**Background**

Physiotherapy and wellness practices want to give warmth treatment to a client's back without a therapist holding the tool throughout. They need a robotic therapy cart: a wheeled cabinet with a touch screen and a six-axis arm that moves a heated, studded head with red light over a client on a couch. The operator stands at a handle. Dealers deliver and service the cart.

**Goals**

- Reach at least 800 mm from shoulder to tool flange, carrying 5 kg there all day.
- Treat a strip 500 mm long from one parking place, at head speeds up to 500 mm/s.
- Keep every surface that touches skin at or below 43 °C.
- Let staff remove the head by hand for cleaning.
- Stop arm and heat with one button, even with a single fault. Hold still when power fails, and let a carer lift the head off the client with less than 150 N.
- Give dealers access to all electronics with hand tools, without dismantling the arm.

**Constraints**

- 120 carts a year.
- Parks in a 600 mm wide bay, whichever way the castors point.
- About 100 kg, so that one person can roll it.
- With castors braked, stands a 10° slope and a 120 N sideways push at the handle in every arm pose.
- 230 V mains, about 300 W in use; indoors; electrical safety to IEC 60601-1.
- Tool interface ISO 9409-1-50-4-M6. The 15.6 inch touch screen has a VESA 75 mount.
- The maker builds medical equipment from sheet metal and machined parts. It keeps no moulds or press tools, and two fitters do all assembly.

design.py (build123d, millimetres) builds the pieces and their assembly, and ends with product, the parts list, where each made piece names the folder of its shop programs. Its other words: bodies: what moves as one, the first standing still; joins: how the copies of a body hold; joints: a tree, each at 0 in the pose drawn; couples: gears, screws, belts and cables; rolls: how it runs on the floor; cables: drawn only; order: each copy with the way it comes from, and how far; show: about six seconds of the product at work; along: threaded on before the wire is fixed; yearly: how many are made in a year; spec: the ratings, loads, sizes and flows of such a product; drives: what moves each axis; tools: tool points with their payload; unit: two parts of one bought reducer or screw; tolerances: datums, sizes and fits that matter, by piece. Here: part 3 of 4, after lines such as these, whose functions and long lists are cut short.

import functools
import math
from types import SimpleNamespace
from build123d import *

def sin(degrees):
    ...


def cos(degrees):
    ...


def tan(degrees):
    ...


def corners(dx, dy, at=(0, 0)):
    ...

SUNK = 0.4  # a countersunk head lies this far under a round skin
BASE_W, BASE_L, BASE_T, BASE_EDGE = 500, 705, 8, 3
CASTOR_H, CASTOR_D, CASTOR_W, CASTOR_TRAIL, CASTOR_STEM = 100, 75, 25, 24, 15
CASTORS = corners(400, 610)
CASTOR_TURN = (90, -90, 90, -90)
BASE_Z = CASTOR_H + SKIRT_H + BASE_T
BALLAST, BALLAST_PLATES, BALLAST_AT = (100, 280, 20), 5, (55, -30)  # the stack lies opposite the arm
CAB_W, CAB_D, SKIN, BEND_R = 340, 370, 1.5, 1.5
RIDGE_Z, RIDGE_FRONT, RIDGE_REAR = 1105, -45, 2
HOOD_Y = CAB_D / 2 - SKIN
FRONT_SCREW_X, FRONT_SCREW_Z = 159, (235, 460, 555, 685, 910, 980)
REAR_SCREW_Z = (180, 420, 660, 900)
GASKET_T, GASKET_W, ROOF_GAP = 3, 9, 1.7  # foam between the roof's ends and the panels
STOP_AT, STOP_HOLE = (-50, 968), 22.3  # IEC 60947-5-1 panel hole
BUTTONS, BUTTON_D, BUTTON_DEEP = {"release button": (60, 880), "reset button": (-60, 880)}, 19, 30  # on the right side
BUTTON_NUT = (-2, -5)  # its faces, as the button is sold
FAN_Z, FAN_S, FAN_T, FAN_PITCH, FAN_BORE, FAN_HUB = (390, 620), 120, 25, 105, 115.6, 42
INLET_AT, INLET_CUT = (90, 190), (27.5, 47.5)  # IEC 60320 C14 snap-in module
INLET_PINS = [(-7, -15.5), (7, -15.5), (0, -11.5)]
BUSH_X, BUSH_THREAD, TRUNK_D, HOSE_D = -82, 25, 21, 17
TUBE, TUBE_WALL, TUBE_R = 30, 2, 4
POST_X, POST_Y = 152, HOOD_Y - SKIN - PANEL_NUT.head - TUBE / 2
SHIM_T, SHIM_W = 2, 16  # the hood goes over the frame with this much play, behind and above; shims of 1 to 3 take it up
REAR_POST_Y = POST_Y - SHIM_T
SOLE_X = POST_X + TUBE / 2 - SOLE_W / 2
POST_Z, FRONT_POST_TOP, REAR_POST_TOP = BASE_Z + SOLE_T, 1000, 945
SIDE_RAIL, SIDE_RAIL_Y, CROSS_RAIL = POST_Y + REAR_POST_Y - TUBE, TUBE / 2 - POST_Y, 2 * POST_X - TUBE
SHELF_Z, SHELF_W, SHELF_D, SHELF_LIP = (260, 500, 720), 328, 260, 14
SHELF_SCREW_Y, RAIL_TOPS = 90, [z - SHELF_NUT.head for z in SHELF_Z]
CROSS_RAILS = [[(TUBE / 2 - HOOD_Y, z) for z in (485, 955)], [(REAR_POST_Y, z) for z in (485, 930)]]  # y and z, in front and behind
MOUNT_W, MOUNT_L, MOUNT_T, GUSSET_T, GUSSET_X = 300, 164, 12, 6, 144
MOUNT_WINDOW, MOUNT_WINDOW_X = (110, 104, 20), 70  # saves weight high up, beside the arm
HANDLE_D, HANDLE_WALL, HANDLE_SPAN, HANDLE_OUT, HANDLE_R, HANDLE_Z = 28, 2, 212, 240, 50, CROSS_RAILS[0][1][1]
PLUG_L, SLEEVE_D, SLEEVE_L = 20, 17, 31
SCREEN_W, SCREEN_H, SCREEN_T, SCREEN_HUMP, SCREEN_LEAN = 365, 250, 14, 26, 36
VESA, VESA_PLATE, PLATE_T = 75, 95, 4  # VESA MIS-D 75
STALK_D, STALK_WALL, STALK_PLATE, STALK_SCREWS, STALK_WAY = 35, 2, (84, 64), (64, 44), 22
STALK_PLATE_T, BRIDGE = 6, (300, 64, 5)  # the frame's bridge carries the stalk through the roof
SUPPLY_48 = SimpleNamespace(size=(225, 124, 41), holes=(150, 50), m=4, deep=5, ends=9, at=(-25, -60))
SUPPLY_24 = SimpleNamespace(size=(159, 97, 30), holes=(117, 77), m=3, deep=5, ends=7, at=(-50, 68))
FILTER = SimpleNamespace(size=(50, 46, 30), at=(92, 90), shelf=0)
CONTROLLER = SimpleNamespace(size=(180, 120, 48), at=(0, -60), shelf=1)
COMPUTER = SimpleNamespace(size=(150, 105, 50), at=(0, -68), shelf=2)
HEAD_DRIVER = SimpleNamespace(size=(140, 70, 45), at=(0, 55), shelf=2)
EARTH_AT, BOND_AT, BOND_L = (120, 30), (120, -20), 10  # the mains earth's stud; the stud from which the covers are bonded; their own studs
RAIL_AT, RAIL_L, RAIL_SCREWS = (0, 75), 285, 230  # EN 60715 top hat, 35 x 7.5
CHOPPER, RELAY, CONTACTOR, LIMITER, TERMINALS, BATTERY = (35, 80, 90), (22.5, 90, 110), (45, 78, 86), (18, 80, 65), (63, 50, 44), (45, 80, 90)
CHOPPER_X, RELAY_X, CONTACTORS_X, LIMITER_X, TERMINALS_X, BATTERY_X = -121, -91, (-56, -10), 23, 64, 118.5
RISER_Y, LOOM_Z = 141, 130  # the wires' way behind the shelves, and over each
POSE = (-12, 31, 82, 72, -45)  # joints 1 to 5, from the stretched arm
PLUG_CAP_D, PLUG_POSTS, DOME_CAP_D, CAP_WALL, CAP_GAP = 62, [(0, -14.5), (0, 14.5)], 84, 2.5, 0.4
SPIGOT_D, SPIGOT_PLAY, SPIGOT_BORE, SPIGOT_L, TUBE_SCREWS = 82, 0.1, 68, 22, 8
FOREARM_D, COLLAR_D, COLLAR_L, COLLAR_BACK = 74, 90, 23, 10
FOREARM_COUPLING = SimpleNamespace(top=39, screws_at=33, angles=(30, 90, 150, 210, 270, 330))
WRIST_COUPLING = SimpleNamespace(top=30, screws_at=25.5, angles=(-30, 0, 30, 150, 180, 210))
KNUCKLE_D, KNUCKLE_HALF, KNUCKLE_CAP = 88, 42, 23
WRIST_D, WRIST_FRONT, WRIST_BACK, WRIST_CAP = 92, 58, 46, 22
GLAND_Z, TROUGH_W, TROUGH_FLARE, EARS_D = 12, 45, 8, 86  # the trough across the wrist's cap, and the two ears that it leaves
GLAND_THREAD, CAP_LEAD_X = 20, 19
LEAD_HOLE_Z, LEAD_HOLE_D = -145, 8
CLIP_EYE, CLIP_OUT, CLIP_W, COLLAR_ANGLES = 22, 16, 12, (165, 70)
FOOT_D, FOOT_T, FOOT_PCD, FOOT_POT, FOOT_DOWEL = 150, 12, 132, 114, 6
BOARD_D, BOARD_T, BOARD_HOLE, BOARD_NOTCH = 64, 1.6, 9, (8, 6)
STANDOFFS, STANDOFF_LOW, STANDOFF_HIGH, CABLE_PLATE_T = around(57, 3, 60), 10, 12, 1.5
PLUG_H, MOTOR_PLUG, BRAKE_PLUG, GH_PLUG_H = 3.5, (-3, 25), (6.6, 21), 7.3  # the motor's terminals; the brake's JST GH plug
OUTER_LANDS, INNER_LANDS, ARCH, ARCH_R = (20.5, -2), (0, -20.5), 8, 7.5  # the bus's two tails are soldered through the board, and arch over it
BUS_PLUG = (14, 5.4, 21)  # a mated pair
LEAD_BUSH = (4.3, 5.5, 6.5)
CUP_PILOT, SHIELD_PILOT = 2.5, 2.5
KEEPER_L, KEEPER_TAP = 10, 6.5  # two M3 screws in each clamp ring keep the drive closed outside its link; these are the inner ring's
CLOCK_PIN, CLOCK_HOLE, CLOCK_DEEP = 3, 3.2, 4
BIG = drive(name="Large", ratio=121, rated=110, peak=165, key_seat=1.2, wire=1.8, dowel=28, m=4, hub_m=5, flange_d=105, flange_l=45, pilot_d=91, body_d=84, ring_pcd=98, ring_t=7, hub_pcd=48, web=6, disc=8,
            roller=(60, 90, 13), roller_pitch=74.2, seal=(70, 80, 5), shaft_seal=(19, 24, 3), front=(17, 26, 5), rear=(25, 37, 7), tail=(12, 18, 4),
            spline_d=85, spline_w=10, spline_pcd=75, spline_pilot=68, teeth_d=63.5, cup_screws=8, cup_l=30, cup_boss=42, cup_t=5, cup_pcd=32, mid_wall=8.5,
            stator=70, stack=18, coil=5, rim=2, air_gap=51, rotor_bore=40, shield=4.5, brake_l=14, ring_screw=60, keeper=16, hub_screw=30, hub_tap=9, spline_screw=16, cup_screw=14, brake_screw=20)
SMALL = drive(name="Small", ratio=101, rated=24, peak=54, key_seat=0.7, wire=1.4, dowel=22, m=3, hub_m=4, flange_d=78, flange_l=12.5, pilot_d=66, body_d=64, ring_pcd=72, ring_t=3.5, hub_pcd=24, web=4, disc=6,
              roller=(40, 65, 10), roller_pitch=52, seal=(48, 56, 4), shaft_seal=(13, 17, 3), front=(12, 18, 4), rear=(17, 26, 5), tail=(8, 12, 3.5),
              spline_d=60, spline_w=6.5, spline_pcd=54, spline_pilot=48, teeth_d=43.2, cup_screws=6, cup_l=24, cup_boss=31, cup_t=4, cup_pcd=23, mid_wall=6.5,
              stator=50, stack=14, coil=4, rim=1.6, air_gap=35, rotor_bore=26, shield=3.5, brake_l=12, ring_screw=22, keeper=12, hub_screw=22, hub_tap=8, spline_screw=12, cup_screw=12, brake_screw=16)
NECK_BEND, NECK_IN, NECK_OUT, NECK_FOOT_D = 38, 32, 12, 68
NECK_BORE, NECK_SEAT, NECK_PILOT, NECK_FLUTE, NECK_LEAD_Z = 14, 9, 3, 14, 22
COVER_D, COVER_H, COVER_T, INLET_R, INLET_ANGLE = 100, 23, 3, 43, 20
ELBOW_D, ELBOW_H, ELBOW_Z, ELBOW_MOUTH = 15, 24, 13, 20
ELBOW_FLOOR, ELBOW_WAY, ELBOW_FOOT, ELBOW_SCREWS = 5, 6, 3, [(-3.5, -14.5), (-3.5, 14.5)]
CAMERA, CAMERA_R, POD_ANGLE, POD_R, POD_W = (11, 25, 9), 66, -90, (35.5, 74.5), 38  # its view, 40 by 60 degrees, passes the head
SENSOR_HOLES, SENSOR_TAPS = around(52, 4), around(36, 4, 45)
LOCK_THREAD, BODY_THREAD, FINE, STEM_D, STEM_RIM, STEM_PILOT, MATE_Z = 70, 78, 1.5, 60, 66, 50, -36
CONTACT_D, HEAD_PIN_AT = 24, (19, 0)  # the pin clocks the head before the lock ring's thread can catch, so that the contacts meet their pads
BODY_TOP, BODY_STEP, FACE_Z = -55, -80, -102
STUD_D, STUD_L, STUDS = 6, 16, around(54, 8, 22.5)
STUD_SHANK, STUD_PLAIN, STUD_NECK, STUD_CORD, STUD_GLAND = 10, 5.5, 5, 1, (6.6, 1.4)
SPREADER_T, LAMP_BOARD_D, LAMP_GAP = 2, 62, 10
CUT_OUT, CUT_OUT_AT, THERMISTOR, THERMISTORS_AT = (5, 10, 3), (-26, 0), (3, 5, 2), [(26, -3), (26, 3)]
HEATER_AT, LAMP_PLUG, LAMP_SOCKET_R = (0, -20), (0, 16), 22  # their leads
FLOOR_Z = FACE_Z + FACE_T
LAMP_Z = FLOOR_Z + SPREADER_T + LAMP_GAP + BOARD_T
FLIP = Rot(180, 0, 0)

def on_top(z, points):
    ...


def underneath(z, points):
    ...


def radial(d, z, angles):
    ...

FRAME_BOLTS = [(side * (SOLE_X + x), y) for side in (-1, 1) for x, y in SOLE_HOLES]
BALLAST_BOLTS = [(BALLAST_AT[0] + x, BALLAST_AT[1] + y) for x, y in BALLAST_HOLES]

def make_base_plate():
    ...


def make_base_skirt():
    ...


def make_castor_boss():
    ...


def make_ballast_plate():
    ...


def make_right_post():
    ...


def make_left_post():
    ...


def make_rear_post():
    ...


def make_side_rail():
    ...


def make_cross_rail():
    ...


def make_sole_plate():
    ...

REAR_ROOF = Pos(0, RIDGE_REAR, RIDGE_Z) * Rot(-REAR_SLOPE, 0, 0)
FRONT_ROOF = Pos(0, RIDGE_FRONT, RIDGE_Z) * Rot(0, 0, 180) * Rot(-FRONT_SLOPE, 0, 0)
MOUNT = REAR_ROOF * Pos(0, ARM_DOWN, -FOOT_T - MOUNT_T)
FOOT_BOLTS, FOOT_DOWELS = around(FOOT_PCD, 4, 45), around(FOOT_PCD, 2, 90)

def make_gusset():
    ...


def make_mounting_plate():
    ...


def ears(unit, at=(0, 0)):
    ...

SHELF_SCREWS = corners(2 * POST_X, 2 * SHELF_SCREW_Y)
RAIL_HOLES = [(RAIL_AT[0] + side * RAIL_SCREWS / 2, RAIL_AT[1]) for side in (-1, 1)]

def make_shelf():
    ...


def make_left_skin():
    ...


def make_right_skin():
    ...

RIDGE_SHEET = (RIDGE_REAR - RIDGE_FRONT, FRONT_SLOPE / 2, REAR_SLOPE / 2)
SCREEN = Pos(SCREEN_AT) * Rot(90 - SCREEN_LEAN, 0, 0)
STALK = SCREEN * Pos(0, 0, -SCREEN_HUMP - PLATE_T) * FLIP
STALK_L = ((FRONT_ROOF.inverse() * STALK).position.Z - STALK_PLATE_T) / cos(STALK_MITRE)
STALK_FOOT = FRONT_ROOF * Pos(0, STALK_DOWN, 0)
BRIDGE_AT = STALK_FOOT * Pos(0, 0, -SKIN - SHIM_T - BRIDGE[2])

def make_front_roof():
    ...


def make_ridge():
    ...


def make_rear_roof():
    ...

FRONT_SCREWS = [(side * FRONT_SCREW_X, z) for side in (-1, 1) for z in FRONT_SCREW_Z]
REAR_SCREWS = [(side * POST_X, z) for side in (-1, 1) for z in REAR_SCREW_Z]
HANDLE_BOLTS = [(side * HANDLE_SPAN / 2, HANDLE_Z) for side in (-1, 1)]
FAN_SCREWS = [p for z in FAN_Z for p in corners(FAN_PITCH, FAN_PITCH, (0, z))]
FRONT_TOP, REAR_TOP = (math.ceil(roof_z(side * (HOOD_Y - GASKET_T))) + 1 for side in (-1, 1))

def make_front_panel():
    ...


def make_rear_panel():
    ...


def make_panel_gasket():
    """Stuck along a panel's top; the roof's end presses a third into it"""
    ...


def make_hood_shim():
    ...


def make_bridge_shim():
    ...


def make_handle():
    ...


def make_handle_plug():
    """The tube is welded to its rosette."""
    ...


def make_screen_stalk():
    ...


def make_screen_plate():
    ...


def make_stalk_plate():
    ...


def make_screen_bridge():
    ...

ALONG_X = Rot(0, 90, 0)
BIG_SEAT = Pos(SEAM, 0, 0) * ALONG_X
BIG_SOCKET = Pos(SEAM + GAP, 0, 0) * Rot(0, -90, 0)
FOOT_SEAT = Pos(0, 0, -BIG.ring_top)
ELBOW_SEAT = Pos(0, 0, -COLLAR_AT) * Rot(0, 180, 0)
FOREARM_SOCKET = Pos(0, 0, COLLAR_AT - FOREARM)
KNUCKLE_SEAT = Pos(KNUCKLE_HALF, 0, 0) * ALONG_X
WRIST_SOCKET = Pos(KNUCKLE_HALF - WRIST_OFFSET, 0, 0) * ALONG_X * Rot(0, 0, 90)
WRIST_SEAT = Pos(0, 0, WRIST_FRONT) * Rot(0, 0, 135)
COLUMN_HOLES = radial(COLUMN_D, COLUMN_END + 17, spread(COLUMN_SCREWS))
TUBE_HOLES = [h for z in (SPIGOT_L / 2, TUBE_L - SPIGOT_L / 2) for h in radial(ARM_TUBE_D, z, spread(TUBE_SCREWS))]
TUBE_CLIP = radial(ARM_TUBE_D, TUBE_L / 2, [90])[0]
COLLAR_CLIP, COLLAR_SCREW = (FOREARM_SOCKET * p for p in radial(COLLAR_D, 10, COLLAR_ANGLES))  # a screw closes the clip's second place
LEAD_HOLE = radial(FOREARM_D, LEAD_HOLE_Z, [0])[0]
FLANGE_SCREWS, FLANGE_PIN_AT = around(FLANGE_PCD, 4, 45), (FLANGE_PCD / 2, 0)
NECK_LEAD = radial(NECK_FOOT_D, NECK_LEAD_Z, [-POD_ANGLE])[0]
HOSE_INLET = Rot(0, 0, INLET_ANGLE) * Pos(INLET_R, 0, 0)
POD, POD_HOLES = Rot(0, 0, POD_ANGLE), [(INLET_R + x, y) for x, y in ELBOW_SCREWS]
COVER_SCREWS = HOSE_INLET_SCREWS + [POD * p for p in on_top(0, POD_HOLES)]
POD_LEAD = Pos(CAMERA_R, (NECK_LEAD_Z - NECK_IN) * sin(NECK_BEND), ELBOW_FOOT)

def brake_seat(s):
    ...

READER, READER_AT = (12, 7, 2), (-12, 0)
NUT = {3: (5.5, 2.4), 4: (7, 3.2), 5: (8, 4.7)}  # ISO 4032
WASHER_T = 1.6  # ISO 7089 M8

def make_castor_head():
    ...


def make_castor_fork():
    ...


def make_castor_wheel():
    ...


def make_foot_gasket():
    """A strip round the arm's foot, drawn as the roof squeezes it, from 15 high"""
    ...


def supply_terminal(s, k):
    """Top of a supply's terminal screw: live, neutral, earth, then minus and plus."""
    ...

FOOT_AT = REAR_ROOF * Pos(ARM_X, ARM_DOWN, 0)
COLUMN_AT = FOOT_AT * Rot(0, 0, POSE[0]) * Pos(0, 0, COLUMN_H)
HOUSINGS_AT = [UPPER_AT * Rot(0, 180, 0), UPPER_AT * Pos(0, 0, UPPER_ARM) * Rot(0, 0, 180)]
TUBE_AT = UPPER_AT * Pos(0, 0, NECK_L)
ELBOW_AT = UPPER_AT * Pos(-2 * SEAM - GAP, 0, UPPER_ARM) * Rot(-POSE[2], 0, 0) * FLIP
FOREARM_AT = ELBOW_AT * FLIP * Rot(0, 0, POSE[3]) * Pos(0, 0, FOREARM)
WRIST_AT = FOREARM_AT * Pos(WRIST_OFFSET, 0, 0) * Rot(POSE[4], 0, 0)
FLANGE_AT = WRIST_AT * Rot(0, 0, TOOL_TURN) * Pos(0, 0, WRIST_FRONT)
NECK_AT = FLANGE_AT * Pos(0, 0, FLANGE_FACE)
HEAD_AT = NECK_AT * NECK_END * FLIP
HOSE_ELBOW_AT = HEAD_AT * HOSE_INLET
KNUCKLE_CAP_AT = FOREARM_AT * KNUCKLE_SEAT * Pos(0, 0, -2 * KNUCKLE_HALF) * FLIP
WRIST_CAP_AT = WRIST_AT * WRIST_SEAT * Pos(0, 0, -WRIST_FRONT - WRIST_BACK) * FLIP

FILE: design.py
CAP_LEAD = Pos(CAP_LEAD_X, 0, GLAND_Z - CAP_WALL + LEAD_BUSH[2])
CLIPS_AT = [TUBE_AT * TUBE_CLIP, FOREARM_AT * COLLAR_CLIP]
CASTORS_AT = [Pos(x, y, CASTOR_H) * Rot(0, 0, turn) for (x, y), turn in zip(CASTORS, CASTOR_TURN)]
SIDEWAYS, FACING = Location(Plane.YZ), Location(Plane.XZ)
FRONT_AT, REAR_AT = Pos(0, -HOOD_Y, 0) * FACING, Pos(0, CAB_D / 2, 0) * FACING
RIDGE_AT = Pos(0, RIDGE_FRONT, RIDGE_Z)
BUSH_AT = RIDGE_AT * Pos(BUSH_X, RIDGE_SHEET[0] / 2, 0)
STOP = Pos(-CAB_W / 2, *STOP_AT) * SIDEWAYS * Rot(0, 180, 0)
BUTTONS_AT = {name: Pos(CAB_W / 2, *at) * SIDEWAYS for name, at in BUTTONS.items()}
MAINS_AT = REAR_AT * Pos(INLET_AT) * Rot(0, 180, 0)
BASE_BOND, FRAME_BOND, HOOD_BOND = Pos(70, RISER_Y, BASE_Z), MOUNT * Pos(80, (MOUNT_L + MOUNT_WINDOW[1]) / 4, 0) * FLIP, RIDGE_AT * Pos(80, 15, -SKIN) * FLIP
FRONT_BOND, REAR_BOND = FRONT_AT * Pos(BOND_AT[0], 400) * FLIP, REAR_AT * Pos(126, 225, SKIN)


# ================================================================ order of assembly
PLACES, BODIES, JOINS, ORDER = {}, {"cart": []}, [], []
HERE = [Pos()]
ABOVE, BELOW, FRONT, BEHIND, LEFT, RIGHT = (0, 0, 1), (0, 0, -1), (0, -1, 0), (0, 1, 0), (-1, 0, 0), (1, 0, 0)


def numbers(vector):
    return [round(c, 5) for c in vector]


def spot(at, *point):
    return (at * Pos(*point)).position


def heading(at, way=ABOVE):
    return spot(at, *way) - at.position


def level(z):
    return [Pos(0, 0, z)]


def copies(name, piece):
    return [place * piece for place in PLACES[name]]


class Stage:
    """An assembly as it grows. Places and ways count in the frame "at"; copies go to "body"."""

    def __init__(self, name, body="cart", at=Pos()):
        self.name, self.body, self.at, self.steps = name, body, at, []

    def on(self, body, at):
        self.body, self.at = body, at
        return self

    def add(self, name, places=HERE, body=None):
        known = PLACES.setdefault(name, [])
        new = [f"{name}-{len(known) + k + 1}" for k in range(len(places))]
        known += [self.at * place for place in places]
        BODIES.setdefault(body or self.body, []).extend(new)
        return new

    def step(self, names, way, travel):
        """A way is a direction, or a list of moves from the place outward."""
        how = {"path": [numbers(heading(self.at, move)) for move in way]} if isinstance(way, list) else {"from": numbers(heading(self.at, way)), "travel": travel}
        self.steps.append({"put": names, **(how if self.steps else {})})

    def put(self, name, places=HERE, way=ABOVE, travel=150, **joins):
        new = self.add(name, places)
        self.step(new, way, travel)
        JOINS.extend([copy, other, how] for how, others in joins.items() for other in others for copy in new)
        return new

    def unit(self, parts, places=HERE, way=ABOVE, travel=150, **joins):
        """The parts of one bought unit, each on its body; the joins are those of the first."""
        new = [self.add(name, places, body)[0] for name, body in parts.items()]
        self.step(new, way, travel)
        JOINS.extend([new[0], other, how] for how, others in joins.items() for other in others)
        return new

    def screw(self, name, places, travel=150):
        """Fasteners go in along their own axes, those that stand alike in one step."""
        alike = {}
        for place in places:
            alike.setdefault(tuple(numbers(heading(place))), []).append(place)
        for way, some in alike.items():
            self.put(name, some, way, travel)

    def fit(self, group, way=ABOVE, travel=200):
        ORDER.append({"group": group.name, "steps": group.steps})
        self.step(["@" + group.name], way, travel)


def bond(stage, place, sheet):
    """An earth stud, welded on before the coat and masked, with its washer and nut."""
    stage.put("Earth weld stud", [place], heading(place), 30, weld=sheet)
    stage.screw("Toothed washer", [place * Pos(0, 0, 1)], 30)
    stage.screw("Nut M5", [place * Pos(0, 0, 2)], 30)


def weld_frame():
    frame = Stage("frame")
    posts, ladders = [], []
    for side, name in ((-1, "Left post"), (1, "Right post")):
        ladder, x = Stage(name.split()[0].lower() + " ladder"), side * POST_X
        sole = ladder.put("Sole plate", [Rot(0, 0, 90 - 90 * side) * Pos(SOLE_X, 0, BASE_Z)])
        pair = ladder.put(name, [Pos(x, -POST_Y, POST_Z)], weld=sole) + ladder.put("Rear post", [Pos(x, REAR_POST_Y, POST_Z) * Rot(0, 0, 180)], weld=sole)
        rails = ladder.put("Side rail", [Pos(x, SIDE_RAIL_Y, z - TUBE / 2) * Rot(-90, 0, 0) for z in (*RAIL_TOPS, REAR_POST_TOP)], RIGHT, weld=pair)
        upright = [Pos(side * GUSSET_X - GUSSET_T / 2, 0, REAR_POST_TOP) * SIDEWAYS]
        posts.append(pair + ladder.put("Gusset", upright, weld=rails[-1:]) + ladder.put("Screen gusset", upright, weld=rails[-1:]))
        ladders.append(rails)
        frame.fit(ladder, RIGHT)
        if side < 0:
            across = [frame.put("Cross rail", [Pos(-CROSS_RAIL / 2, y, z) * ALONG_X for y, z in rails], RIGHT, weld=[post]) for post, rails in zip(pair, CROSS_RAILS)]
    JOINS.extend([rail, post, "weld"] for post, rails in zip(posts[1], across) for rail in rails)
    mount = frame.put("Mounting plate", [MOUNT], weld=[p[2] for p in posts])
    bridge = frame.put("Screen bridge", [BRIDGE_AT], weld=[p[3] for p in posts])
    frame.put("Handle sleeve", [FRONT_AT * p for p in underneath(-TUBE_WALL, HANDLE_BOLTS)], BEHIND, 60, weld=across[0][1:])
    bond(frame, FRAME_BOND, mount)
    frame.put("Cable bush", [BRIDGE_AT], heading(BRIDGE_AT), press=bridge)
    for side, (front, rear, *_), rails in zip((-1, 1), posts, ladders):
        x, y = side * POST_X, POST_Y + TUBE / 2
        frame.put("Rivet nut M4", [Pos(side * FRONT_SCREW_X, -y, z) * FACING for z in FRONT_SCREW_Z], FRONT, 20, crimp=[front])
        frame.put("Rivet nut M4", [Pos(x, y - SHIM_T, z) * FACING * FLIP for z in REAR_SCREW_Z], BEHIND, 20, crimp=[rear])
        for rail, z in zip(rails, RAIL_TOPS):
            frame.put("Rivet nut M5", on_top(z, [p for p in SHELF_SCREWS if p[0] == x]), travel=20, crimp=[rail])
        frame.put("Post plug", [Pos(x, -POST_Y, FRONT_POST_TOP)], [(0, 0, 14), (side * 60, 0, 0)], press=[front])
        frame.put("Post plug", [Pos(x, REAR_POST_Y, REAR_POST_TOP)], travel=30, press=[rear])
    return frame, mount


def load_shelf(k, units):
    shelf = Stage(f"shelf {k + 1}", at=Pos(0, 0, SHELF_Z[k]))
    shelf.put("Shelf")
    for name, unit in units.items():
        shelf.put(name, on_top(SKIN, [unit.at]))
        if hasattr(unit, "holes"):
            shelf.screw(f"Button screw M{unit.m}x6", underneath(0, corners(*unit.holes, unit.at)))
        else:
            shelf.screw("Button screw M4x8", on_top(SKIN + 2, ears(unit, unit.at)))
            shelf.screw("Nut M4", underneath(0, ears(unit, unit.at)))
    return shelf


def weld_hood():
    hood = Stage("hood")
    left = hood.put("Left skin", [Pos(-CAB_W / 2, 0, 0) * SIDEWAYS])
    ridge = hood.put("Ridge", [RIDGE_AT], weld=left)
    slopes = hood.put("Front roof", [FRONT_ROOF], FRONT, weld=left + ridge) + hood.put("Rear roof", [REAR_ROOF], BEHIND, weld=left + ridge)
    hood.put("Right skin", [Pos(CAB_W / 2, 0, 0) * SIDEWAYS], RIGHT, weld=ridge + slopes)
    hood.put("Hose bush", [BUSH_AT])
    hood.screw("Bush nut", [BUSH_AT * Pos(0, 0, -SKIN) * FLIP])
    bond(hood, HOOD_BOND, ridge)
    hood.on("cart", STOP).unit({"Stop button body": "cart", "Stop button head": "stop button"})
    hood.screw("Stop button nut", [Pos(0, 0, -SKIN) * FLIP])
    hood.put("Stop button contacts", way=BELOW)
    return hood


def build_screen():
    stalk = Stage("screen stalk")
    plate = stalk.put("Stalk plate", [STALK_FOOT])
    tube = stalk.put("Screen stalk", [STALK], weld=plate)
    plate = stalk.on("cart", SCREEN).put("Screen plate", level(-SCREEN_HUMP - PLATE_T), weld=tube)
    stalk.put("Cable bush", level(-SCREEN_HUMP - PLATE_T), press=plate)
    stalk.unit({"Screen housing": "cart", "Screen bezel": "cart", "Screen display": "cart"})
    stalk.screw("Button screw M4x10", underneath(-SCREEN_HUMP - PLATE_T, corners(VESA, VESA)), 30)
    return stalk

def build_cart(cart):
    plate = cart.put("Base plate", level(BASE_Z - BASE_T))
    cart.put("Base skirt", [Pos(0, 0, CASTOR_H) * Rot(0, 0, a) for a in (0, 180)], BELOW, weld=plate)
    cart.put("Castor boss", on_top(CASTOR_H, CASTORS), BELOW, weld=plate)
    for k, at in enumerate(CASTORS_AT, 1):
        cart.unit({"Castor head": "cart", "Castor fork": f"fork {k}", "Castor wheel": f"wheel {k}"}, [at], BELOW)
    bond(cart, BASE_BOND, plate)
    for k in range(BALLAST_PLATES):
        cart.put("Ballast plate", on_top(BASE_Z + k * BALLAST[2], [BALLAST_AT]))
    cart.put("Washer M8", on_top(BASE_Z + BALLAST_PLATES * BALLAST[2], BALLAST_BOLTS))
    cart.screw("Cap screw M8x110", on_top(BASE_Z + BALLAST_PLATES * BALLAST[2] + WASHER_T, BALLAST_BOLTS))
    frame, mount = weld_frame()
    cart.fit(frame)
    cart.put("Washer M8", on_top(POST_Z, FRAME_BOLTS), travel=30)
    cart.screw("Cap screw M8x16", on_top(POST_Z + WASHER_T, FRAME_BOLTS), 30)
    cart.on("cart", FOOT_AT).put("Dowel 6x20", on_top(-FOOT_T - MOUNT_T, FOOT_DOWELS), press=mount)
    cart.put("Foot gasket", glue=mount)
    shelves = [load_shelf(0, {"Power supply 48 V": SUPPLY_48, "Power supply 24 V": SUPPLY_24, "Mains filter": FILTER}), load_shelf(1, {"Motion controller": CONTROLLER}), load_shelf(2, {"Computer": COMPUTER, "Head driver": HEAD_DRIVER})]
    shelves[0].screw("Earth stud", underneath(0, [EARTH_AT, BOND_AT]))
    shelves[0].put("Toothed washer", on_top(SKIN, [EARTH_AT, BOND_AT]))
    for z in (SKIN + 1, SKIN + 1 + NUT[5][1]):
        shelves[0].screw("Nut M5", on_top(z, [EARTH_AT, BOND_AT]))
    rail = shelves[1].put("DIN rail", on_top(SKIN, [RAIL_AT]))
    shelves[1].screw("Button screw M4x8", on_top(SKIN + 1, RAIL_HOLES))
    shelves[1].screw("Nut M4", underneath(0, RAIL_HOLES))
    for name, x in (("Brake chopper", CHOPPER_X), ("Safety relay", RELAY_X), *(("Contactor", x) for x in CONTACTORS_X), ("Inrush limiter", LIMITER_X), ("Terminal block", TERMINALS_X), ("Release battery", BATTERY_X)):
        shelves[1].put(name, [Pos(x, RAIL_AT[1], SKIN)], RIGHT, RAIL_L, clamp=rail)
    for shelf in shelves:
        cart.on("cart", Pos()).fit(shelf, [(0, 0, 12), (400, 0, 0)])
    for z in SHELF_Z:
        for side in (-1, 1):
            cart.put("Button screw M5x14", on_top(z + SKIN, [p for p in SHELF_SCREWS if p[0] * side > 0]), [(0, 0, 30), (side * 200, 0, 0)])
    cart.fit(weld_hood(), travel=1100)
    for side, skin in ((-1, "Left skin-1"), (1, "Right skin-1")):
        cart.put("Hood shim", [Pos(side * POST_X, HOOD_Y - SKIN, 0) * FACING], [(-side * 40, 0, 0), (0, 60, 0)], glue=[skin])
    for name, at in BUTTONS_AT.items():
        cart.on("cart", at).unit({"Push button body": "cart", "Push button head": name})
        cart.put("Push button nut", level(-SKIN - BUTTON_NUT[0]), BELOW, 50)
    cart.on("cart", STALK_FOOT).put("Bridge shim", level(-SKIN - SHIM_T), BEHIND)
    cart.fit(build_screen())
    cart.screw("Button screw M5x14", underneath(-SKIN - SHIM_T - BRIDGE[2], corners(*STALK_SCREWS)))
    front = Stage("front panel")
    panel = front.put("Front panel", [FRONT_AT])
    bond(front, FRONT_BOND, panel)
    front.put("Panel gasket", [FRONT_AT * Pos(0, FRONT_TOP, -GASKET_T)], BEHIND, glue=panel)
    cart.on("cart", Pos()).fit(front, FRONT, 100)
    cart.screw("Panel screw", [FRONT_AT * p for p in on_top(SKIN, FRONT_SCREWS)])
    handle, rear = Stage("handle"), Stage("rear panel", at=REAR_AT)
    tube = handle.put("Handle", [Pos(0, -CAB_D / 2, HANDLE_Z)])
    handle.put("Handle plug", [FRONT_AT * p for p in on_top(SKIN, HANDLE_BOLTS)], BEHIND, weld=tube)
    cart.fit(handle, FRONT)
    cart.screw("Washer M8", [FRONT_AT * p for p in underneath(-TUBE_WALL - SLEEVE_L, HANDLE_BOLTS)], 70)
    cart.screw("Cap screw M8x50", [FRONT_AT * p for p in underneath(-TUBE_WALL - SLEEVE_L - WASHER_T, HANDLE_BOLTS)], 70)
    panel = rear.put("Rear panel")
    bond(rear, REAR_AT.inverse() * REAR_BOND, panel)
    rear.put("Panel gasket", [Pos(0, REAR_TOP, SKIN)], glue=panel)
    for k, z in enumerate(FAN_Z, 1):
        fan = rear.unit({"Fan frame": "cart", "Fan rotor": f"fan {k}"}, [Pos(0, z, SKIN)])
        rear.put("Finger guard", [Pos(0, z, SKIN + FAN_T)], press=fan[:1])
    rear.screw("Button screw M4x10", underneath(0, FAN_SCREWS))
    for side in (-1, 1):
        rear.put("Nut M4", on_top(SKIN + 4, [p for p in FAN_SCREWS if p[0] * side > 0]), [(0, 0, 8), (side * 30, 0, 0), (0, 0, 60)])
    rear.on("cart", MAINS_AT).put("Mains inlet", snap=panel)
    return rear


def build_drive(s, k, case, case_at, output, output_at):
    """A joint's drive, ready to be screwed into its link."""
    n, rotor = s.name + " ", f"rotor {k}"
    unit, spindle, hub = Stage(f"drive {k}", case, case_at), Stage(f"spindle {k}", rotor, case_at), Stage(f"output {k}", output, output_at)
    housing = unit.put(n + "drive housing")
    unit.put(f"Dowel {CLOCK_PIN}x{2 * CLOCK_DEEP}", underneath(CLOCK_DEEP, s.clock_hole), BELOW, press=housing)
    unit.unit({n + "motor stator": case, n + "motor windings": case}, way=BELOW, glue=housing)
    shaft = spindle.put(n + "motor shaft")
    spindle.put(n + "motor rotor", way=BELOW, glue=shaft)
    shield = spindle.on(case, case_at).put(n + "end shield", way=BELOW)
    spindle.put("Lead bush", [Pos(0, s.lead_r, s.end_z + SHIELD_PILOT) * FLIP], BELOW, press=shield)
    spindle.unit({n + "rear bearing inner": rotor, n + "rear bearing outer": case}, level(s.shield_z), BELOW, press=shaft)
    unit.fit(spindle, BELOW)  # along a mandrel through the hollow shaft, which keeps the magnets off the stator
    unit.unit({"Parallel key": rotor}, s.keys[1:], [(3, 0, 0), (0, 0, -60)])
    unit.unit({n + "brake disc": rotor, n + "brake body": case}, way=BELOW, press=shaft)
    unit.screw(f"Cap screw M3x{s.brake_screw}", underneath(brake_seat(s), s.brake_holes))
    unit.put(n + "shaft seal", [Pos(0, 0, s.cup_z - 0.2) * FLIP], press=housing)
    cup = unit.put(n + "flexspline")
    unit.put(n + "cup pin", on_top(s.cup_z - s.cup_t, s.cup_pins), press=housing + cup)
    unit.put(n + "cup washer", level(s.cup_z + s.cup_t))
    unit.screw(f"Cap screw M{s.hub_m}x{s.cup_screw}", on_top(s.cup_z + s.cup_t + 2, s.cup_holes))
    unit.unit({"Parallel key": rotor}, s.keys[:1], [(3, 0, 0), (0, 0, 60)])
    unit.unit({n + "wave generator": rotor}, press=shaft)
    unit.unit({n + "front bearing inner": rotor, n + "front bearing outer": output}, level(s.front_z), press=shaft)  # its outer ring floats in the output flange
    flange = hub.put(n + "output flange")
    hub.put(n + "circular spline", way=BELOW)
    hub.screw(f"Cap screw M{s.m}x{s.spline_screw}", underneath(s.spline_top - s.spline_w, s.spline_holes))
    tube = hub.put(n + "centre tube", glue=flange)
    hub.put(f"Dowel {s.hub_m}x{s.dowel}", on_top(s.hub_top - s.hub_m - 2, [s.dowel_hole]), press=flange)
    unit.fit(hub)
    unit.unit({n + "roller bearing inner": output, n + "roller bearing outer": case}, level(s.roller_z))
    clamp = unit.put(n + "outer clamp ring")
    unit.screw(f"Cap screw M3x{s.keeper}", on_top(s.ring_z, s.outer_keepers))
    unit.put(n + "output seal", level(s.ring_top - s.seal[2]), press=clamp)
    unit.on(output, output_at).put(n + "inner clamp ring")
    unit.screw(f"Cap screw M3x{KEEPER_L}", on_top(s.keeper_z, s.inner_keepers))
    unit.unit({n + "tail bearing inner": output, n + "tail bearing outer": rotor}, level(s.tail_z), BELOW)
    unit.unit({n + "motor encoder ring": rotor}, way=BELOW, glue=shaft)
    unit.put(n + "output encoder ring", way=BELOW, glue=tube)
    unit.put(n + "cable sleeve", press=tube)
    unit.on(case, case_at).put("Board shim", on_top(s.standoff_z, STANDOFFS), BELOW)
    unit.screw(f"Standoff M3x{STANDOFF_LOW}", underneath(s.standoff_z, STANDOFFS))
    board = Stage(f"board {k}", case, case_at * Pos(0, 0, s.board_z))
    bare = board.put("Drive board", [FLIP])
    board.put("Encoder reader", [Pos(READER_AT)], solder=bare)
    unit.fit(board, BELOW)
    unit.screw(f"Standoff M3x{STANDOFF_HIGH}", underneath(s.parts_z, STANDOFFS))
    unit.put("Cable plate", level(s.back_z), BELOW)
    if k in (1, 4):
        unit.screw("Button screw M3x6", underneath(s.back_z, STANDOFFS))
    return unit


# Each drive: its sizes, the body and frame of its housing, the body and frame of its output
DRIVES = [(BIG, "cart", FOOT_AT * FOOT_SEAT, "column", FOOT_AT * FOOT_SEAT * Rot(0, 0, POSE[0])),
          (BIG, "upper arm", HOUSINGS_AT[0] * BIG_SEAT, "column", COLUMN_AT * BIG_SOCKET),
          (BIG, "upper arm", HOUSINGS_AT[1] * BIG_SEAT, "elbow", ELBOW_AT * BIG_SOCKET),
          (SMALL, "elbow", ELBOW_AT * ELBOW_SEAT, "forearm", FOREARM_AT * FOREARM_SOCKET),
          (SMALL, "forearm", FOREARM_AT * KNUCKLE_SEAT, "wrist", WRIST_AT * WRIST_SOCKET),
          (SMALL, "wrist", WRIST_AT * WRIST_SEAT, "tool", FLANGE_AT)]

# The bus's way behind a plug cap, and past drives 5 and 6; its plugs, each with its body, frame, place and way in from the nearest opening
BUS_X, KNUCKLE_WAY, WRIST_WAY = -24, 35.5, 37.5
ON_EDGE, UNDER_PLUG_CAP = Rot(0, 0, 90), [(0, 0, 20), (-60, 0, 0)]
BUS_PLUGS = [(*DRIVES[0][1:3], Pos(55, OUTER_LANDS[1], BIG.arch_z) * ALONG_X * ON_EDGE, [(0, 0, -60)]),
             ("column", COLUMN_AT, Pos(BUS_X, 0, -22) * ON_EDGE, UNDER_PLUG_CAP),
             (*DRIVES[2][1:3], Pos(46, OUTER_LANDS[1], BIG.arch_z) * ALONG_X * ON_EDGE, [(-8, 0, 0), (0, 0, -9), (-20, 0, 0), (0, 0, -50)]),
             ("elbow", ELBOW_AT, Pos(BUS_X, 0, -22) * ON_EDGE, UNDER_PLUG_CAP),
             (*DRIVES[4][1:3], Pos(KNUCKLE_WAY, 0, -77) * ON_EDGE, [(0, 0, -60)]),
             (*DRIVES[5][1:3], Pos(WRIST_WAY, 0, -77) * ON_EDGE, [(0, 0, -60)])]


def fit_drive(stage, k):
    s, case, at = DRIVES[k - 1][:3]
    stage.on(case, at).fit(build_drive(s, k, *DRIVES[k - 1][1:]))
    stage.screw(f"Cap screw M{s.m}x{s.ring_screw}", on_top(s.ring_z, s.ring_holes))


def screw_hub(stage, k, piece=None):
    s, _, _, output, at = DRIVES[k - 1]
    stage.on(output, at)
    if piece:
        stage.put(piece)
    stage.screw(f"Cap screw M{s.hub_m}x{s.hub_screw}", on_top(s.web_top, s.hub_holes))


def fit_cap(stage, k, name, place):
    s, case, at = DRIVES[k - 1][:3]
    stage.on(case, at)
    if name == "Wrist cap":
        cap = Stage("wrist cap", case, place)
        shell = cap.put(name)
        cap.put("Lead bush", [CAP_LEAD * FLIP], press=shell)
        cap.put("Hose gland", level(GLAND_Z))
        cap.screw("Gland nut", [Pos(0, 0, GLAND_Z - CAP_WALL) * FLIP])
        stage.fit(cap, BELOW, 60)
    else:
        stage.put(name, [at.inverse() * place], BELOW, 60)
    stage.screw("Button screw M3x8", underneath(s.back_z - 2, STANDOFFS), 60)


def fit_plug_cap(stage, body, at):
    stage.on(body, at).put("Plug cap", way=LEFT)
    stage.screw("Button screw M3x8", [BIG_SOCKET * p for p in on_top(BIG.web_top + 3, PLUG_POSTS)])


def build_arm(arm):
    arm.on("cart", FOOT_AT).put("Arm foot")
    arm.put("Washer M8", on_top(0, FOOT_BOLTS))
    arm.screw("Cap screw M8x25", on_top(WASHER_T, FOOT_BOLTS))
    fit_drive(arm, 1)
    screw_hub(arm, 1, "Column spigot")
    arm.on("column", COLUMN_AT).put("Column")
    arm.screw("Sunk screw M5x12", [p * Pos(0, 0, -SUNK) for p in COLUMN_HOLES], 25)
    ends = [Stage(name, "upper arm", at) for name, at in zip(("shoulder", "elbow joint"), HOUSINGS_AT)]
    for k, end in enumerate(ends, 2):
        end.put("Arm housing")
        fit_drive(end, k)
    arm.fit(ends[0], RIGHT, 100)
    screw_hub(arm, 2)
    arm.on("upper arm", TUBE_AT).put("Arm tube")
    arm.screw("Sunk screw M4x10", [p * Pos(0, 0, -SUNK) for p in TUBE_HOLES[:TUBE_SCREWS]], 25)
    arm.fit(ends[1])
    arm.screw("Sunk screw M4x10", [p * Pos(0, 0, -SUNK) for p in TUBE_HOLES[TUBE_SCREWS:]], 25)
    arm.on("elbow", ELBOW_AT).put("Elbow", way=LEFT)
    screw_hub(arm, 3)
    for k, link, at, coupling, skin_d, screw in ((4, "Forearm", FOREARM_AT, FOREARM_COUPLING, FOREARM_D, "M4x12"), (5, "Wrist housing", WRIST_AT, WRIST_COUPLING, KNUCKLE_D, "M4x20")):
        fit_drive(arm, k)
        screw_hub(arm, k, link.split()[0] + " coupling")
        arm.put(link, [arm.at.inverse() * at])
        arm.screw("Sunk screw " + screw, radial(skin_d - 2 * SUNK, coupling.screws_at, coupling.angles), 25)
    fit_drive(arm, 6)
    screw_hub(arm, 6, "Tool flange")
    for body, at, place, way in BUS_PLUGS:
        arm.on(body, at).put("Bus plug", [place], way)
    fit_plug_cap(arm, "column", COLUMN_AT)
    fit_plug_cap(arm, "elbow", ELBOW_AT)
    for k, name, at in ((2, "Dome cap", HOUSINGS_AT[0]), (3, "Dome cap", HOUSINGS_AT[1]), (5, "Knuckle cap", KNUCKLE_CAP_AT), (6, "Wrist cap", WRIST_CAP_AT)):
        fit_cap(arm, k, name, at)
    arm.on("forearm", FOREARM_AT * LEAD_HOLE).put("Lead grommet", travel=20, press=["Forearm-1"])
    for body, at in zip(("upper arm", "forearm"), CLIPS_AT):
        arm.on(body, at).put("Hose clip", travel=40)
        arm.screw("Button screw M4x6", level(2), 40)
    arm.on("forearm", FOREARM_AT).screw("Collar screw", [COLLAR_SCREW], 40)


def build_tool(arm):
    arm.on("tool", NECK_AT).put("Dowel 6x12", on_top(-7, [FLANGE_PIN_AT]), press=["Tool flange-1"])
    neck = arm.put("Neck")
    arm.put("Lead bush", [NECK_LEAD * FLIP], heading(NECK_LEAD), 20, press=neck)
    arm.screw("Cap screw M6x20", on_top(NECK_SEAT, FLANGE_SCREWS))
    cover, stem, head = (Stage(name, "tool", HEAD_AT) for name in ("sensor cover", "head coupling", "therapy head"))
    cover.put("Sensor cover")
    cover.put("Hose elbow", [HOSE_INLET])
    pod = cover.put("Camera pod", [POD])
    cover.put("Lead bush", [POD * POD_LEAD * FLIP], press=pod)
    cover.screw("Cap screw M3x10", [p * Pos(0, 0, ELBOW_FOOT) for p in COVER_SCREWS])
    cover.screw("Nut M3", [p * Pos(0, 0, -COVER_T) * FLIP for p in COVER_SCREWS])
    arm.on("tool", HEAD_AT).fit(cover, BELOW)
    arm.put("Camera", [POD * Pos(CAMERA_R, 0, -COVER_H) * FLIP], BELOW, 30, glue=pod)
    arm.put("Force sensor", way=BELOW)
    arm.screw("Cap screw M4x16", underneath(-COVER_T - 6, SENSOR_HOLES))
    coupling = stem.put("Head coupling")
    stem.put("Contact pins", [Pos(0, 0, MATE_Z + 2) * FLIP], BELOW, glue=coupling)
    stem.put("Dowel 4x22", underneath(MATE_Z + 3, [HEAD_PIN_AT]), BELOW, press=coupling)
    stem.put("Lock ring")
    arm.on("tool", HEAD_AT).fit(stem, BELOW)
    arm.screw("Cap screw M4x16", underneath(MATE_Z + 1, SENSOR_TAPS))
    head.put("Head body")
    head.put("Window seal", level(FLOOR_Z - 1.8))
    head.put("Head window")
    head.put("Stud seal", on_top(FLOOR_Z - STUD_GLAND[1] / 2, STUDS))
    spreader, top = head.put("Heat spreader", level(FLOOR_Z)), FLOOR_Z + SPREADER_T
    head.put("Heater", level(top), glue=spreader)
    head.put("Thermal cut-out", on_top(top, [CUT_OUT_AT]), glue=spreader)
    head.put("Thermistor", on_top(top, THERMISTORS_AT), glue=spreader)
    head.put("Contact stud", on_top(FACE_Z, STUDS), BELOW)
    head.screw("Nut M3", on_top(top, STUDS[1::2]))
    head.screw("Lamp standoff", on_top(top, STUDS[::2]))
    head.put("Lamp board", [Pos(0, 0, LAMP_Z) * FLIP])
    head.screw("Button screw M3x6", on_top(LAMP_Z, STUDS[::2]))
    band = head.put("Head band")
    head.put("Contact pads", level(MATE_Z - 7.5), glue=band)
    arm.fit(head, BELOW)


WHOLE = Stage("therapy cart")
REAR_PANEL = build_cart(WHOLE)
build_arm(WHOLE)
build_tool(WHOLE)
WHOLE.on("cart", Pos()).fit(REAR_PANEL, BEHIND)
WHOLE.screw("Panel screw", [REAR_AT * p for p in underneath(0, REAR_SCREWS)])
ORDER += WHOLE.steps


# ================================================================ cables
def lead(d, finishes, stops, bend=None):
    """Wires side by side along straight runs with round bends; a stop is a body and a corner."""
    points = [Vector(p) for _, p in stops]
    ways = [(b - a).normalized() for a, b in zip(points, points[1:])]
    cables = []
    for k, finish in enumerate(finishes):
        aside = Plane((0, 0, 0), z_dir=ways[0]).x_dir.rotate(Axis((0, 0, 0), ways[0]), k * 360 / len(finishes)) * (0.52 * d / sin(180 / len(finishes)) if len(finishes) > 1 else 0)
        through = [(stops[0][0], points[0] + aside, ways[0])]
        for (body, _), corner, a, b in zip(stops[1:], points[1:], ways, ways[1:]):
            turn = a.get_angle(b)
            back = (bend or 4 * d) * tan(turn / 2)
            through.append((body, corner - a * back + aside, a))
            if turn > 0.1:
                aside = aside.rotate(Axis((0, 0, 0), a.cross(b)), turn)
                through.append((body, corner + b * back + aside, b))
        through.append((stops[-1][0], points[-1] + aside, ways[-1]))
        cables.append({"d": d, "finish": finish + " plastic", "through": [[body, numbers(p), numbers(way)] for body, p, way in through]})
    return cables


def hose(d, finish, stops):
    """A free curve; a stop is a body, a point and, at a fitting, the way that it runs there."""
    points = [Vector(s[1]) for s in stops]
    ways = [Vector(s[2]) if len(s) > 2 else ((points[k + 1] - points[k]).normalized() + (points[k] - points[k - 1]).normalized()) for k, s in enumerate(stops)]
    return [{"d": d, "finish": finish, "through": [[s[0], numbers(p), numbers(way.normalized())] for s, p, way in zip(stops, points, ways)]}]


def via(body, at, *points):
    return [(body, spot(at, *p)) for p in points]


def fitting(body, at, point, way):
    return body, spot(at, *point), heading(at, way)


def inner_tail(k, y=0):
    """From a board's inner lands into the drive's centre tube."""
    s, case, at = DRIVES[k - 1][:3]
    return via(case, at, (*INNER_LANDS, s.parts_z), (*INNER_LANDS, s.arch_z), (0, y, s.arch_z))


def outer_tail(k, *out):
    """To a board's outer lands, from beside it or from straight behind."""
    s, case, at = DRIVES[k - 1][:3]
    return via(case, at, *([(*out, s.arch_z), (*OUTER_LANDS, s.arch_z)] if out else [(*OUTER_LANDS, s.back_z - 10)]), (*OUTER_LANDS, s.parts_z))


def bus(stops, body, at, place, _):
    """Two tails, which meet in a plug."""
    middle = (at * place).position
    k = next(k for k in range(1, len(stops)) if (Vector(stops[k][1]) - middle).get_angle(middle - stops[k - 1][1]) < 0.1)
    half = (Vector(stops[k][1]) - middle).normalized() * BUS_PLUG[2] / 2
    return [c for tail in ([*stops[:k], (body, middle - half)], [(body, middle + half), *stops[k:]]) for c in lead(2, ("red", "black", "purple"), tail, ARCH_R)]


def drive_leads(s, case, at, *_):
    notch, mouth, over = BOARD_D / 2 - 2, s.parts_z - PLUG_H, s.parts_z - GH_PLUG_H - 4.1
    motor = via(case, at, (0, s.lead_r, s.stack_z - s.coil), (0, s.lead_r, s.shield_z - 3), (-1.5, notch + 1.5, s.board_z + 4), (-1.5, notch + 1.5, mouth), (*MOTOR_PLUG, mouth))
    brake = via(case, at, (5.5, notch, s.brake_z), (2.4, notch, s.board_z + 2), (2.4, notch, over), (*BRAKE_PLUG, over), (*BRAKE_PLUG, s.parts_z - 4.2))
    return lead(s.wire, ("red", "white", "blue"), motor, 6.5) + lead(1, ("grey", "black"), brake)


def camera_lead(finish, side, z, *before):
    """From the wrist's cap through the last centre tube and out of the neck's side, to the camera's back."""
    x, y = side * CAMERA_LANE[0], CAMERA_LANE[1]
    stops = via("wrist", WRIST_CAP_AT, *before, (x, -y, z)) + via("tool", NECK_AT, (x, y, NECK_LEAD_Z), (x, CAMERA_R, NECK_LEAD_Z))
    over = (HEAD_AT.inverse() * Pos(stops[-1][1])).position
    return lead(2, [finish], stops + via("tool", HEAD_AT, (over.X, over.Y, CAMERA[2] - COVER_H)), ARCH_R)


def head_lead(at, height):
    """From a part on the heat spreader round the lamp board's edge, and down into its socket."""
    way, low, high = Vector(at).normalized(), LAMP_Z - BOARD_T - 2.5, LAMP_Z + GH_PLUG_H + 4.1
    edge, plug = (tuple(way * r)[:2] for r in (LAMP_BOARD_D / 2 + 2.5, LAMP_SOCKET_R))
    return lead(0.9, ("red", "black"), via("tool", HEAD_AT, (*at, FLOOR_Z + SPREADER_T + height), (*at, low), (*edge, low), (*edge, high), (*plug, high), (*plug, LAMP_Z + 4.2)))


def supply_end(s, k):
    return Vector(*s.at, SHELF_Z[0] + SKIN) + supply_terminal(s, k)


def socket(unit, k):
    length, width, height = unit.size
    return Vector(unit.at[0] + (k - 2) * (length - 14) / 5, unit.at[1] + width / 2 - 9, SHELF_Z[unit.shelf] + SKIN + height + 8)


def rail_end(size, x, k, row):
    return Vector(x + 7 * (k - (int(size[0] / 7) - 1) / 2), RAIL_AT[1] + row * 0.375 * size[1], SHELF_Z[1] + SKIN + 0.75 * size[2] - 2)


def terminal(k, row=1):
    return rail_end(TERMINALS, TERMINALS_X, k, row)


def contactor(n, k, row):
    return rail_end(CONTACTOR, CONTACTORS_X[n - 1], k, row)


def drop(end, tier, lane=None):
    """From the riser behind the shelves, or from above, down to a terminal."""
    z = max(z for z in SHELF_Z if z < end.Z) + LOOM_Z + 5 * tier
    return ([(lane, RISER_Y, z)] if lane is not None else []) + [(end.X, end.Y, z), end]


def wire(d, finishes, *points):
    return lead(d, finishes.split(), [("cart", p) for p in points])


def link(d, finishes, a, b, tier, lane=None):
    return wire(d, finishes, *drop(a, tier, lane)[::-1], *drop(b, tier, lane))


EARTH = Vector(*EARTH_AT, SHELF_Z[0] + 16)
TABS = [spot(MAINS_AT, *p, -32) for p in INLET_PINS]
MAINS_WIRES = [*(c for k, (tab, end, colour) in enumerate(zip(TABS, (socket(FILTER, 3), socket(FILTER, 2), EARTH), ("brown", "blue", "green"))) for c in wire(2.5, colour, tab, (tab.X, RISER_Y, tab.Z), *drop(end, k, tab.X))),
               *(c for n, s in enumerate((SUPPLY_48, SUPPLY_24)) for k, (start, colour) in enumerate(((socket(FILTER, 0), "brown"), (socket(FILTER, 1), "blue"), (EARTH, "green"))) for c in link(2.5, colour, start, supply_end(s, k), -8 + k + 3 * n)),
               *link(2.5, "green", EARTH, socket(FILTER, 4), -9)]
BOND = Vector(*BOND_AT, EARTH.Z)


def bond_wire(stud, lane, z, tier):
    near = spot(stud, 0, 0, 45)
    run = [(near.X, near.Y, z)] * (abs(near.X - lane) > 1) + [near] * (stud is FRAME_BOND)
    return wire(2.5, "green", *drop(BOND, tier, lane)[::-1], (lane, RISER_Y, z), *run, spot(stud, 0, 0, BOND_L))


EARTH_WIRES = [*bond_wire(BASE_BOND, 122, 158, -2), *bond_wire(REAR_BOND, REAR_BOND.position.X, REAR_BOND.position.Z, -1), *bond_wire(FRAME_BOND, 130, 880, 0), *bond_wire(HOOD_BOND, 133, 870, 1),
               *wire(2.5, "green", BOND, (*BOND_AT, FRONT_BOND.position.Z), spot(FRONT_BOND, 0, 0, BOND_L))]


def button_wire(name, colour, end, tier, lane, tab=0):
    start = spot(BUTTONS_AT[name], tab, 0, -BUTTON_DEEP - 7)
    return wire(1.5, colour, start, (lane, start.Y, start.Z), (lane, RISER_Y, start.Z), *drop(end, tier, lane))


def bus_core(colour, end, tier, lane, side):
    """A single core from its terminal to the bus's first plug."""
    _, at, place, _ = BUS_PLUGS[0]
    far, plug = (spot(at * place, side * 4.5, 0, z) for z in (25, BUS_PLUG[2] / 2))
    return wire(1.5, colour, *drop(end, tier, lane)[::-1], (lane, RISER_Y, 880), (far.X, far.Y, 880), far, plug)


STOP_WIRES = [*link(3, "red", supply_end(SUPPLY_48, 7), contactor(1, 5, 1), 3, 10), *link(3, "red", contactor(1, 5, -1), contactor(2, 5, 1), -4),
              *link(3, "red", contactor(2, 5, -1), rail_end(LIMITER, LIMITER_X, 0, 1), -5), *link(3, "red", rail_end(LIMITER, LIMITER_X, 0, -1), terminal(0, -1), -8),
              *link(1.8, "orange", terminal(6, -1), contactor(1, 4, -1), -3), *link(1.8, "orange", contactor(1, 4, 1), contactor(2, 4, -1), -6), *link(1.8, "orange", contactor(2, 4, 1), socket(HEAD_DRIVER, 4), 2, 75),
              *(c for n in (1, 2) for c in link(1.8, "yellow yellow", rail_end(RELAY, RELAY_X, 3 - n, 1), contactor(n, 0, 1), n - 2)),
              *link(1.5, "white white", rail_end(RELAY, RELAY_X, 1, -1), contactor(1, 2, -1), -3), *link(1.5, "white white", contactor(1, 2, 1), contactor(2, 2, -1), -7),
              *button_wire("reset button", "white white", contactor(2, 2, 1), 11, 100)]
RELEASE_WIRES = [*link(1.8, "orange black", terminal(5), rail_end(BATTERY, BATTERY_X, 1, -1), -6), *link(1.5, "black", terminal(1, -1), rail_end(BATTERY, BATTERY_X, 3, -1), -5),
                 *button_wire("release button", "red", rail_end(BATTERY, BATTERY_X, 2, 1), 6, 110, -4.75), *button_wire("release button", "purple", terminal(7), 7, 119, 4.75)]
LOW_WIRES = [*link(3, "black", supply_end(SUPPLY_48, 4), terminal(1), 4, 20),
             *link(2.5, "orange", supply_end(SUPPLY_24, 5), terminal(3), 5, 40), *link(2.5, "black", supply_end(SUPPLY_24, 3), terminal(4), 6, 50),
             *link(1.8, "orange black", terminal(3, -1), socket(CONTROLLER, 4), -6), *link(1.8, "orange black", terminal(4, -1), rail_end(RELAY, RELAY_X, 2, -1), 0),
             *link(1.8, "orange black", terminal(5, -1), socket(COMPUTER, 4), 1, 65), *link(1.8, "black", terminal(6), socket(HEAD_DRIVER, 2), 3, 85),
             *link(3, "red", terminal(0), rail_end(CHOPPER, CHOPPER_X, 2, 1), 4), *link(3, "black", terminal(1, -1), rail_end(CHOPPER, CHOPPER_X, 2, -1), 2),
             *link(3, "grey", rail_end(RELAY, RELAY_X, 0, -1), socket(CONTROLLER, 0), -2), *link(2, "purple", socket(CONTROLLER, 3), terminal(2, -1), -7),
             *link(4, "blue", socket(CONTROLLER, 1), socket(COMPUTER, 1), 7, -30), *link(4, "grey", socket(COMPUTER, 3), socket(HEAD_DRIVER, 3), -6),
             *(c for k, z in enumerate(FAN_Z) for x in [105 + 10 * k] for c in wire(1.5, "red black", (FAN_S / 2, POST_Y, z), (x, POST_Y, z), (x, RISER_Y, z), *drop(terminal(5 + k), 8 + k, x))),
             *wire(4, "yellow", spot(STOP, 0, 0, -47), (-100, *STOP_AT), (-100, STOP_AT[0], 830), (-100, RISER_Y, 830), *drop(rail_end(RELAY, RELAY_X, 0, 1), 1, -100)),
             *wire(4, "black", spot(STALK, 0, 0, -PLATE_T - 6), spot(STALK, 0, 0, STALK_L + 50), *drop(socket(COMPUTER, 2), 0)),
             *(c for x, end in ((-4, socket(COMPUTER, 0)), (4, socket(HEAD_DRIVER, 0))) for c in wire(4, "grey", spot(BUSH_AT, x, 0, 0), spot(BUSH_AT, x, 0, -35), spot(BUSH_AT, x, -55, -90), spot(BUSH_AT, x, -55, -215), *drop(end, -2)))]
FIRST_TAIL = outer_tail(1, 80, OUTER_LANDS[1])
BUS_RUNS = [[("cart", p) for p in (*drop(terminal(2), 10, 30)[::-1], (30, RISER_Y, 880), (*tuple(FIRST_TAIL[0][1])[:2], 880))] + FIRST_TAIL,
            inner_tail(1) + via("column", COLUMN_AT, (0, 0, -170), (BUS_X, 0, -90), (BUS_X, 0, 0)) + inner_tail(2)[::-1],
            outer_tail(2, 70, OUTER_LANDS[1])[::-1] + via("upper arm", HOUSINGS_AT[0], (0, 0, -120)) + via("upper arm", HOUSINGS_AT[1], (0, 0, -120)) + outer_tail(3, 70, OUTER_LANDS[1]),
            inner_tail(3) + via("elbow", ELBOW_AT, (BUS_X, 0, 0), (BUS_X, 0, -45)) + outer_tail(4),
            inner_tail(4) + via("forearm", FOREARM_AT, (0, 0, -120), (0, 0, -KNUCKLE_WAY)) + outer_tail(5, KNUCKLE_WAY, 0),
            inner_tail(5) + via("wrist", WRIST_AT, (-38, 0, 0)) + via("wrist", WRIST_AT * WRIST_SEAT, (WRIST_WAY, 0, -WRIST_FRONT)) + outer_tail(6, WRIST_WAY, 0)]

BRAKE_WIRES = [*link(3, "red", supply_end(SUPPLY_48, 8), contactor(1, 3, 1), 2, 0), *link(3, "red", contactor(1, 3, -1), contactor(2, 3, 1), -2), *link(3, "red", contactor(2, 3, -1), terminal(8, -1), -1),
               *bus_core("red", terminal(8), 12, 35, 1), *bus_core("purple", terminal(7, -1), 11, 25, -1)]
BUS_WIRES = [c for stops, plug in zip(BUS_RUNS, BUS_PLUGS) for c in bus(stops, *plug)]
SENSOR_LANE, CAMERA_LANE = -1.2, (1.05, 1)  # side by side in the last centre tube
SENSOR_WIRES = lead(1.2, ("orange", "black", "purple"), inner_tail(6, SENSOR_LANE) + via("tool", NECK_AT, (0, SENSOR_LANE, NECK_IN + (NECK_OUT + COVER_T) / cos(NECK_BEND))), ARCH_R)
HEAD_CORES = ("red", "black", "white", "yellow", "blue", "grey")
HEAD_WIRES = [*lead(1.2, HEAD_CORES, via("tool", HOSE_ELBOW_AT, (0, 0, ELBOW_Z - 2), (0, 0, -COVER_T - 11)) + via("tool", HEAD_AT, (0, 0, -COVER_T - 11), (0, 0, MATE_Z + 2)), 8),
              *lead(1.2, HEAD_CORES, via("tool", HEAD_AT, (0, 0, MATE_Z - 7.5), (0, 0, BODY_TOP), (*LAMP_PLUG, BODY_TOP - 14), (*LAMP_PLUG, LAMP_Z))),
              *head_lead(HEATER_AT, 1), *head_lead(CUT_OUT_AT, CUT_OUT[2]), *(c for at in THERMISTORS_AT for c in head_lead(at, THERMISTOR[2]))]
COLLAR_EYE = fitting("forearm", CLIPS_AT[1], (0, 0, CLIP_OUT), LEFT)
FORK = fitting("upper arm", CLIPS_AT[0], (-20, 0, CLIP_OUT), LEFT)
TRUNK_LOOP = [("cart", (190, 10, 1165)), ("column", (200, 170, 1140)), ("upper arm", (155, 260, 1205))]  # hangs behind the screen: slack for base and shoulder at their limits together
HOSES = [*hose(TRUNK_D, "white plastic", [fitting("cart", BUSH_AT, (0, 0, 1), ABOVE), fitting("cart", BUSH_AT, (0, 0, 8), ABOVE), ("cart", (-24, 12, 1212)), *TRUNK_LOOP,
                                          fitting("upper arm", CLIPS_AT[0], (20, 0, CLIP_OUT), LEFT), FORK]),
         *hose(HOSE_D, "white plastic", [FORK, ("upper arm", (112, 540, 1345)), ("upper arm", (120, 665, 1430)), ("elbow", (40, 745, 1455)), ("elbow", (-24, 735, 1365)), COLLAR_EYE, ("forearm", (18, 789, 1196)), ("forearm", (43, 879, 1124)),
                                         ("wrist", (-16, 860, 1036)), ("tool", (-84, 790, 962)), *(fitting("tool", HOSE_ELBOW_AT, (x, 0, ELBOW_Z), LEFT) for x in (ELBOW_MOUTH, ELBOW_FLOOR))]),
         *hose(HOSE_D, "white plastic", [FORK, ("upper arm", (146, 575, 1330)), ("upper arm", (192, 690, 1410)), ("elbow", (218, 778, 1398)), ("elbow", (214, 768, 1315)), ("forearm", (165, 678, 1225)),
                                         ("forearm", (136, 640, 1170)), *(fitting("wrist", WRIST_CAP_AT, (0, 0, GLAND_Z + z), BELOW) for z in (8, 1))]),
         *hose(3, "black rubber", [fitting("forearm", FOREARM_AT * LEAD_HOLE, (0, 0, -5), ABOVE), fitting("forearm", FOREARM_AT * LEAD_HOLE, (0, 0, 6), ABOVE), ("forearm", (14, 613, 1175)), ("wrist", (30, 592, 1142)),
                                     fitting("wrist", WRIST_CAP_AT * CAP_LEAD, (0, 0, 0), BELOW)])]
CAMERA_WIRES = [*lead(2, ["black"], via("forearm", FOREARM_AT, (FOREARM_D / 2 - 5, 0, LEAD_HOLE_Z), (12, 0, LEAD_HOLE_Z), (12, -9.5, -34))
                      + via("forearm", DRIVES[4][2], (34, -9.5, SMALL.arch_z), (OUTER_LANDS[0], -2.5, SMALL.arch_z), (OUTER_LANDS[0], -2.5, SMALL.parts_z)), ARCH_R),
                *camera_lead("black", 1, 1.5, tuple(CAP_LEAD.position), (CAP_LEAD_X, 0, 1.5)), *camera_lead("grey", -1, GLAND_Z + 1)]
CABLES = MAINS_WIRES + EARTH_WIRES + STOP_WIRES + BRAKE_WIRES + RELEASE_WIRES + LOW_WIRES + BUS_WIRES + SENSOR_WIRES + [c for d in DRIVES for c in drive_leads(*d)] + HEAD_WIRES + CAMERA_WIRES + HOSES


# ================================================================ assembly
if __name__ == "__main__":
    assembly = Compound(children=[
        *copies("Base plate", make_base_plate()),  # Base plate
        *copies("Base skirt", make_base_skirt()),  # Base skirt
        *copies("Castor boss", make_castor_boss()),  # Castor boss
        *copies("Ballast plate", make_ballast_plate()),  # Ballast plate
        *copies("Castor head", make_castor_head()),  # Castor head
        *copies("Castor fork", make_castor_fork()),  # Castor fork
        *copies("Castor wheel", make_castor_wheel()),  # Castor wheel
        *copies("Sole plate", make_sole_plate()),  # Sole plate
        *copies("Left post", make_left_post()),  # Left post
        *copies("Right post", make_right_post()),  # Right post
        *copies("Rear post", make_rear_post()),  # Rear post
        *copies("Side rail", make_side_rail()),  # Side rail
        *copies("Cross rail", make_cross_rail()),  # Cross rail
        *copies("Gusset", make_gusset()),  # Gusset
        *copies("Mounting plate", make_mounting_plate()),  # Mounting plate
        *copies("Shelf", make_shelf()),  # Shelf
        *copies("Left skin", make_left_skin()),  # Left skin
        *copies("Right skin", make_right_skin()),  # Right skin
        *copies("Front roof", make_front_roof()),  # Front roof
        *copies("Ridge", make_ridge()),  # Ridge
        *copies("Rear roof", make_rear_roof()),  # Rear roof
        *copies("Front panel", make_front_panel()),  # Front panel
        *copies("Rear panel", make_rear_panel()),  # Rear panel
        *copies("Panel gasket", make_panel_gasket()),  # Panel gasket
        *copies("Foot gasket", make_foot_gasket()),  # Foot gasket
        *copies("Hood shim", make_hood_shim()),  # Hood shim
        *copies("Bridge shim", make_bridge_shim()),  # Bridge shim
        *copies("Handle", make_handle()),  # Handle
        *copies("Handle plug", make_handle_plug()),  # Handle plug
        *copies("Screen stalk", make_screen_stalk()),  # Screen stalk
        *copies("Screen plate", make_screen_plate()),  # Screen plate
        *copies("Stalk plate", make_stalk_plate()),  # Stalk plate
        *copies("Screen bridge", make_screen_bridge()),  # Screen bridge
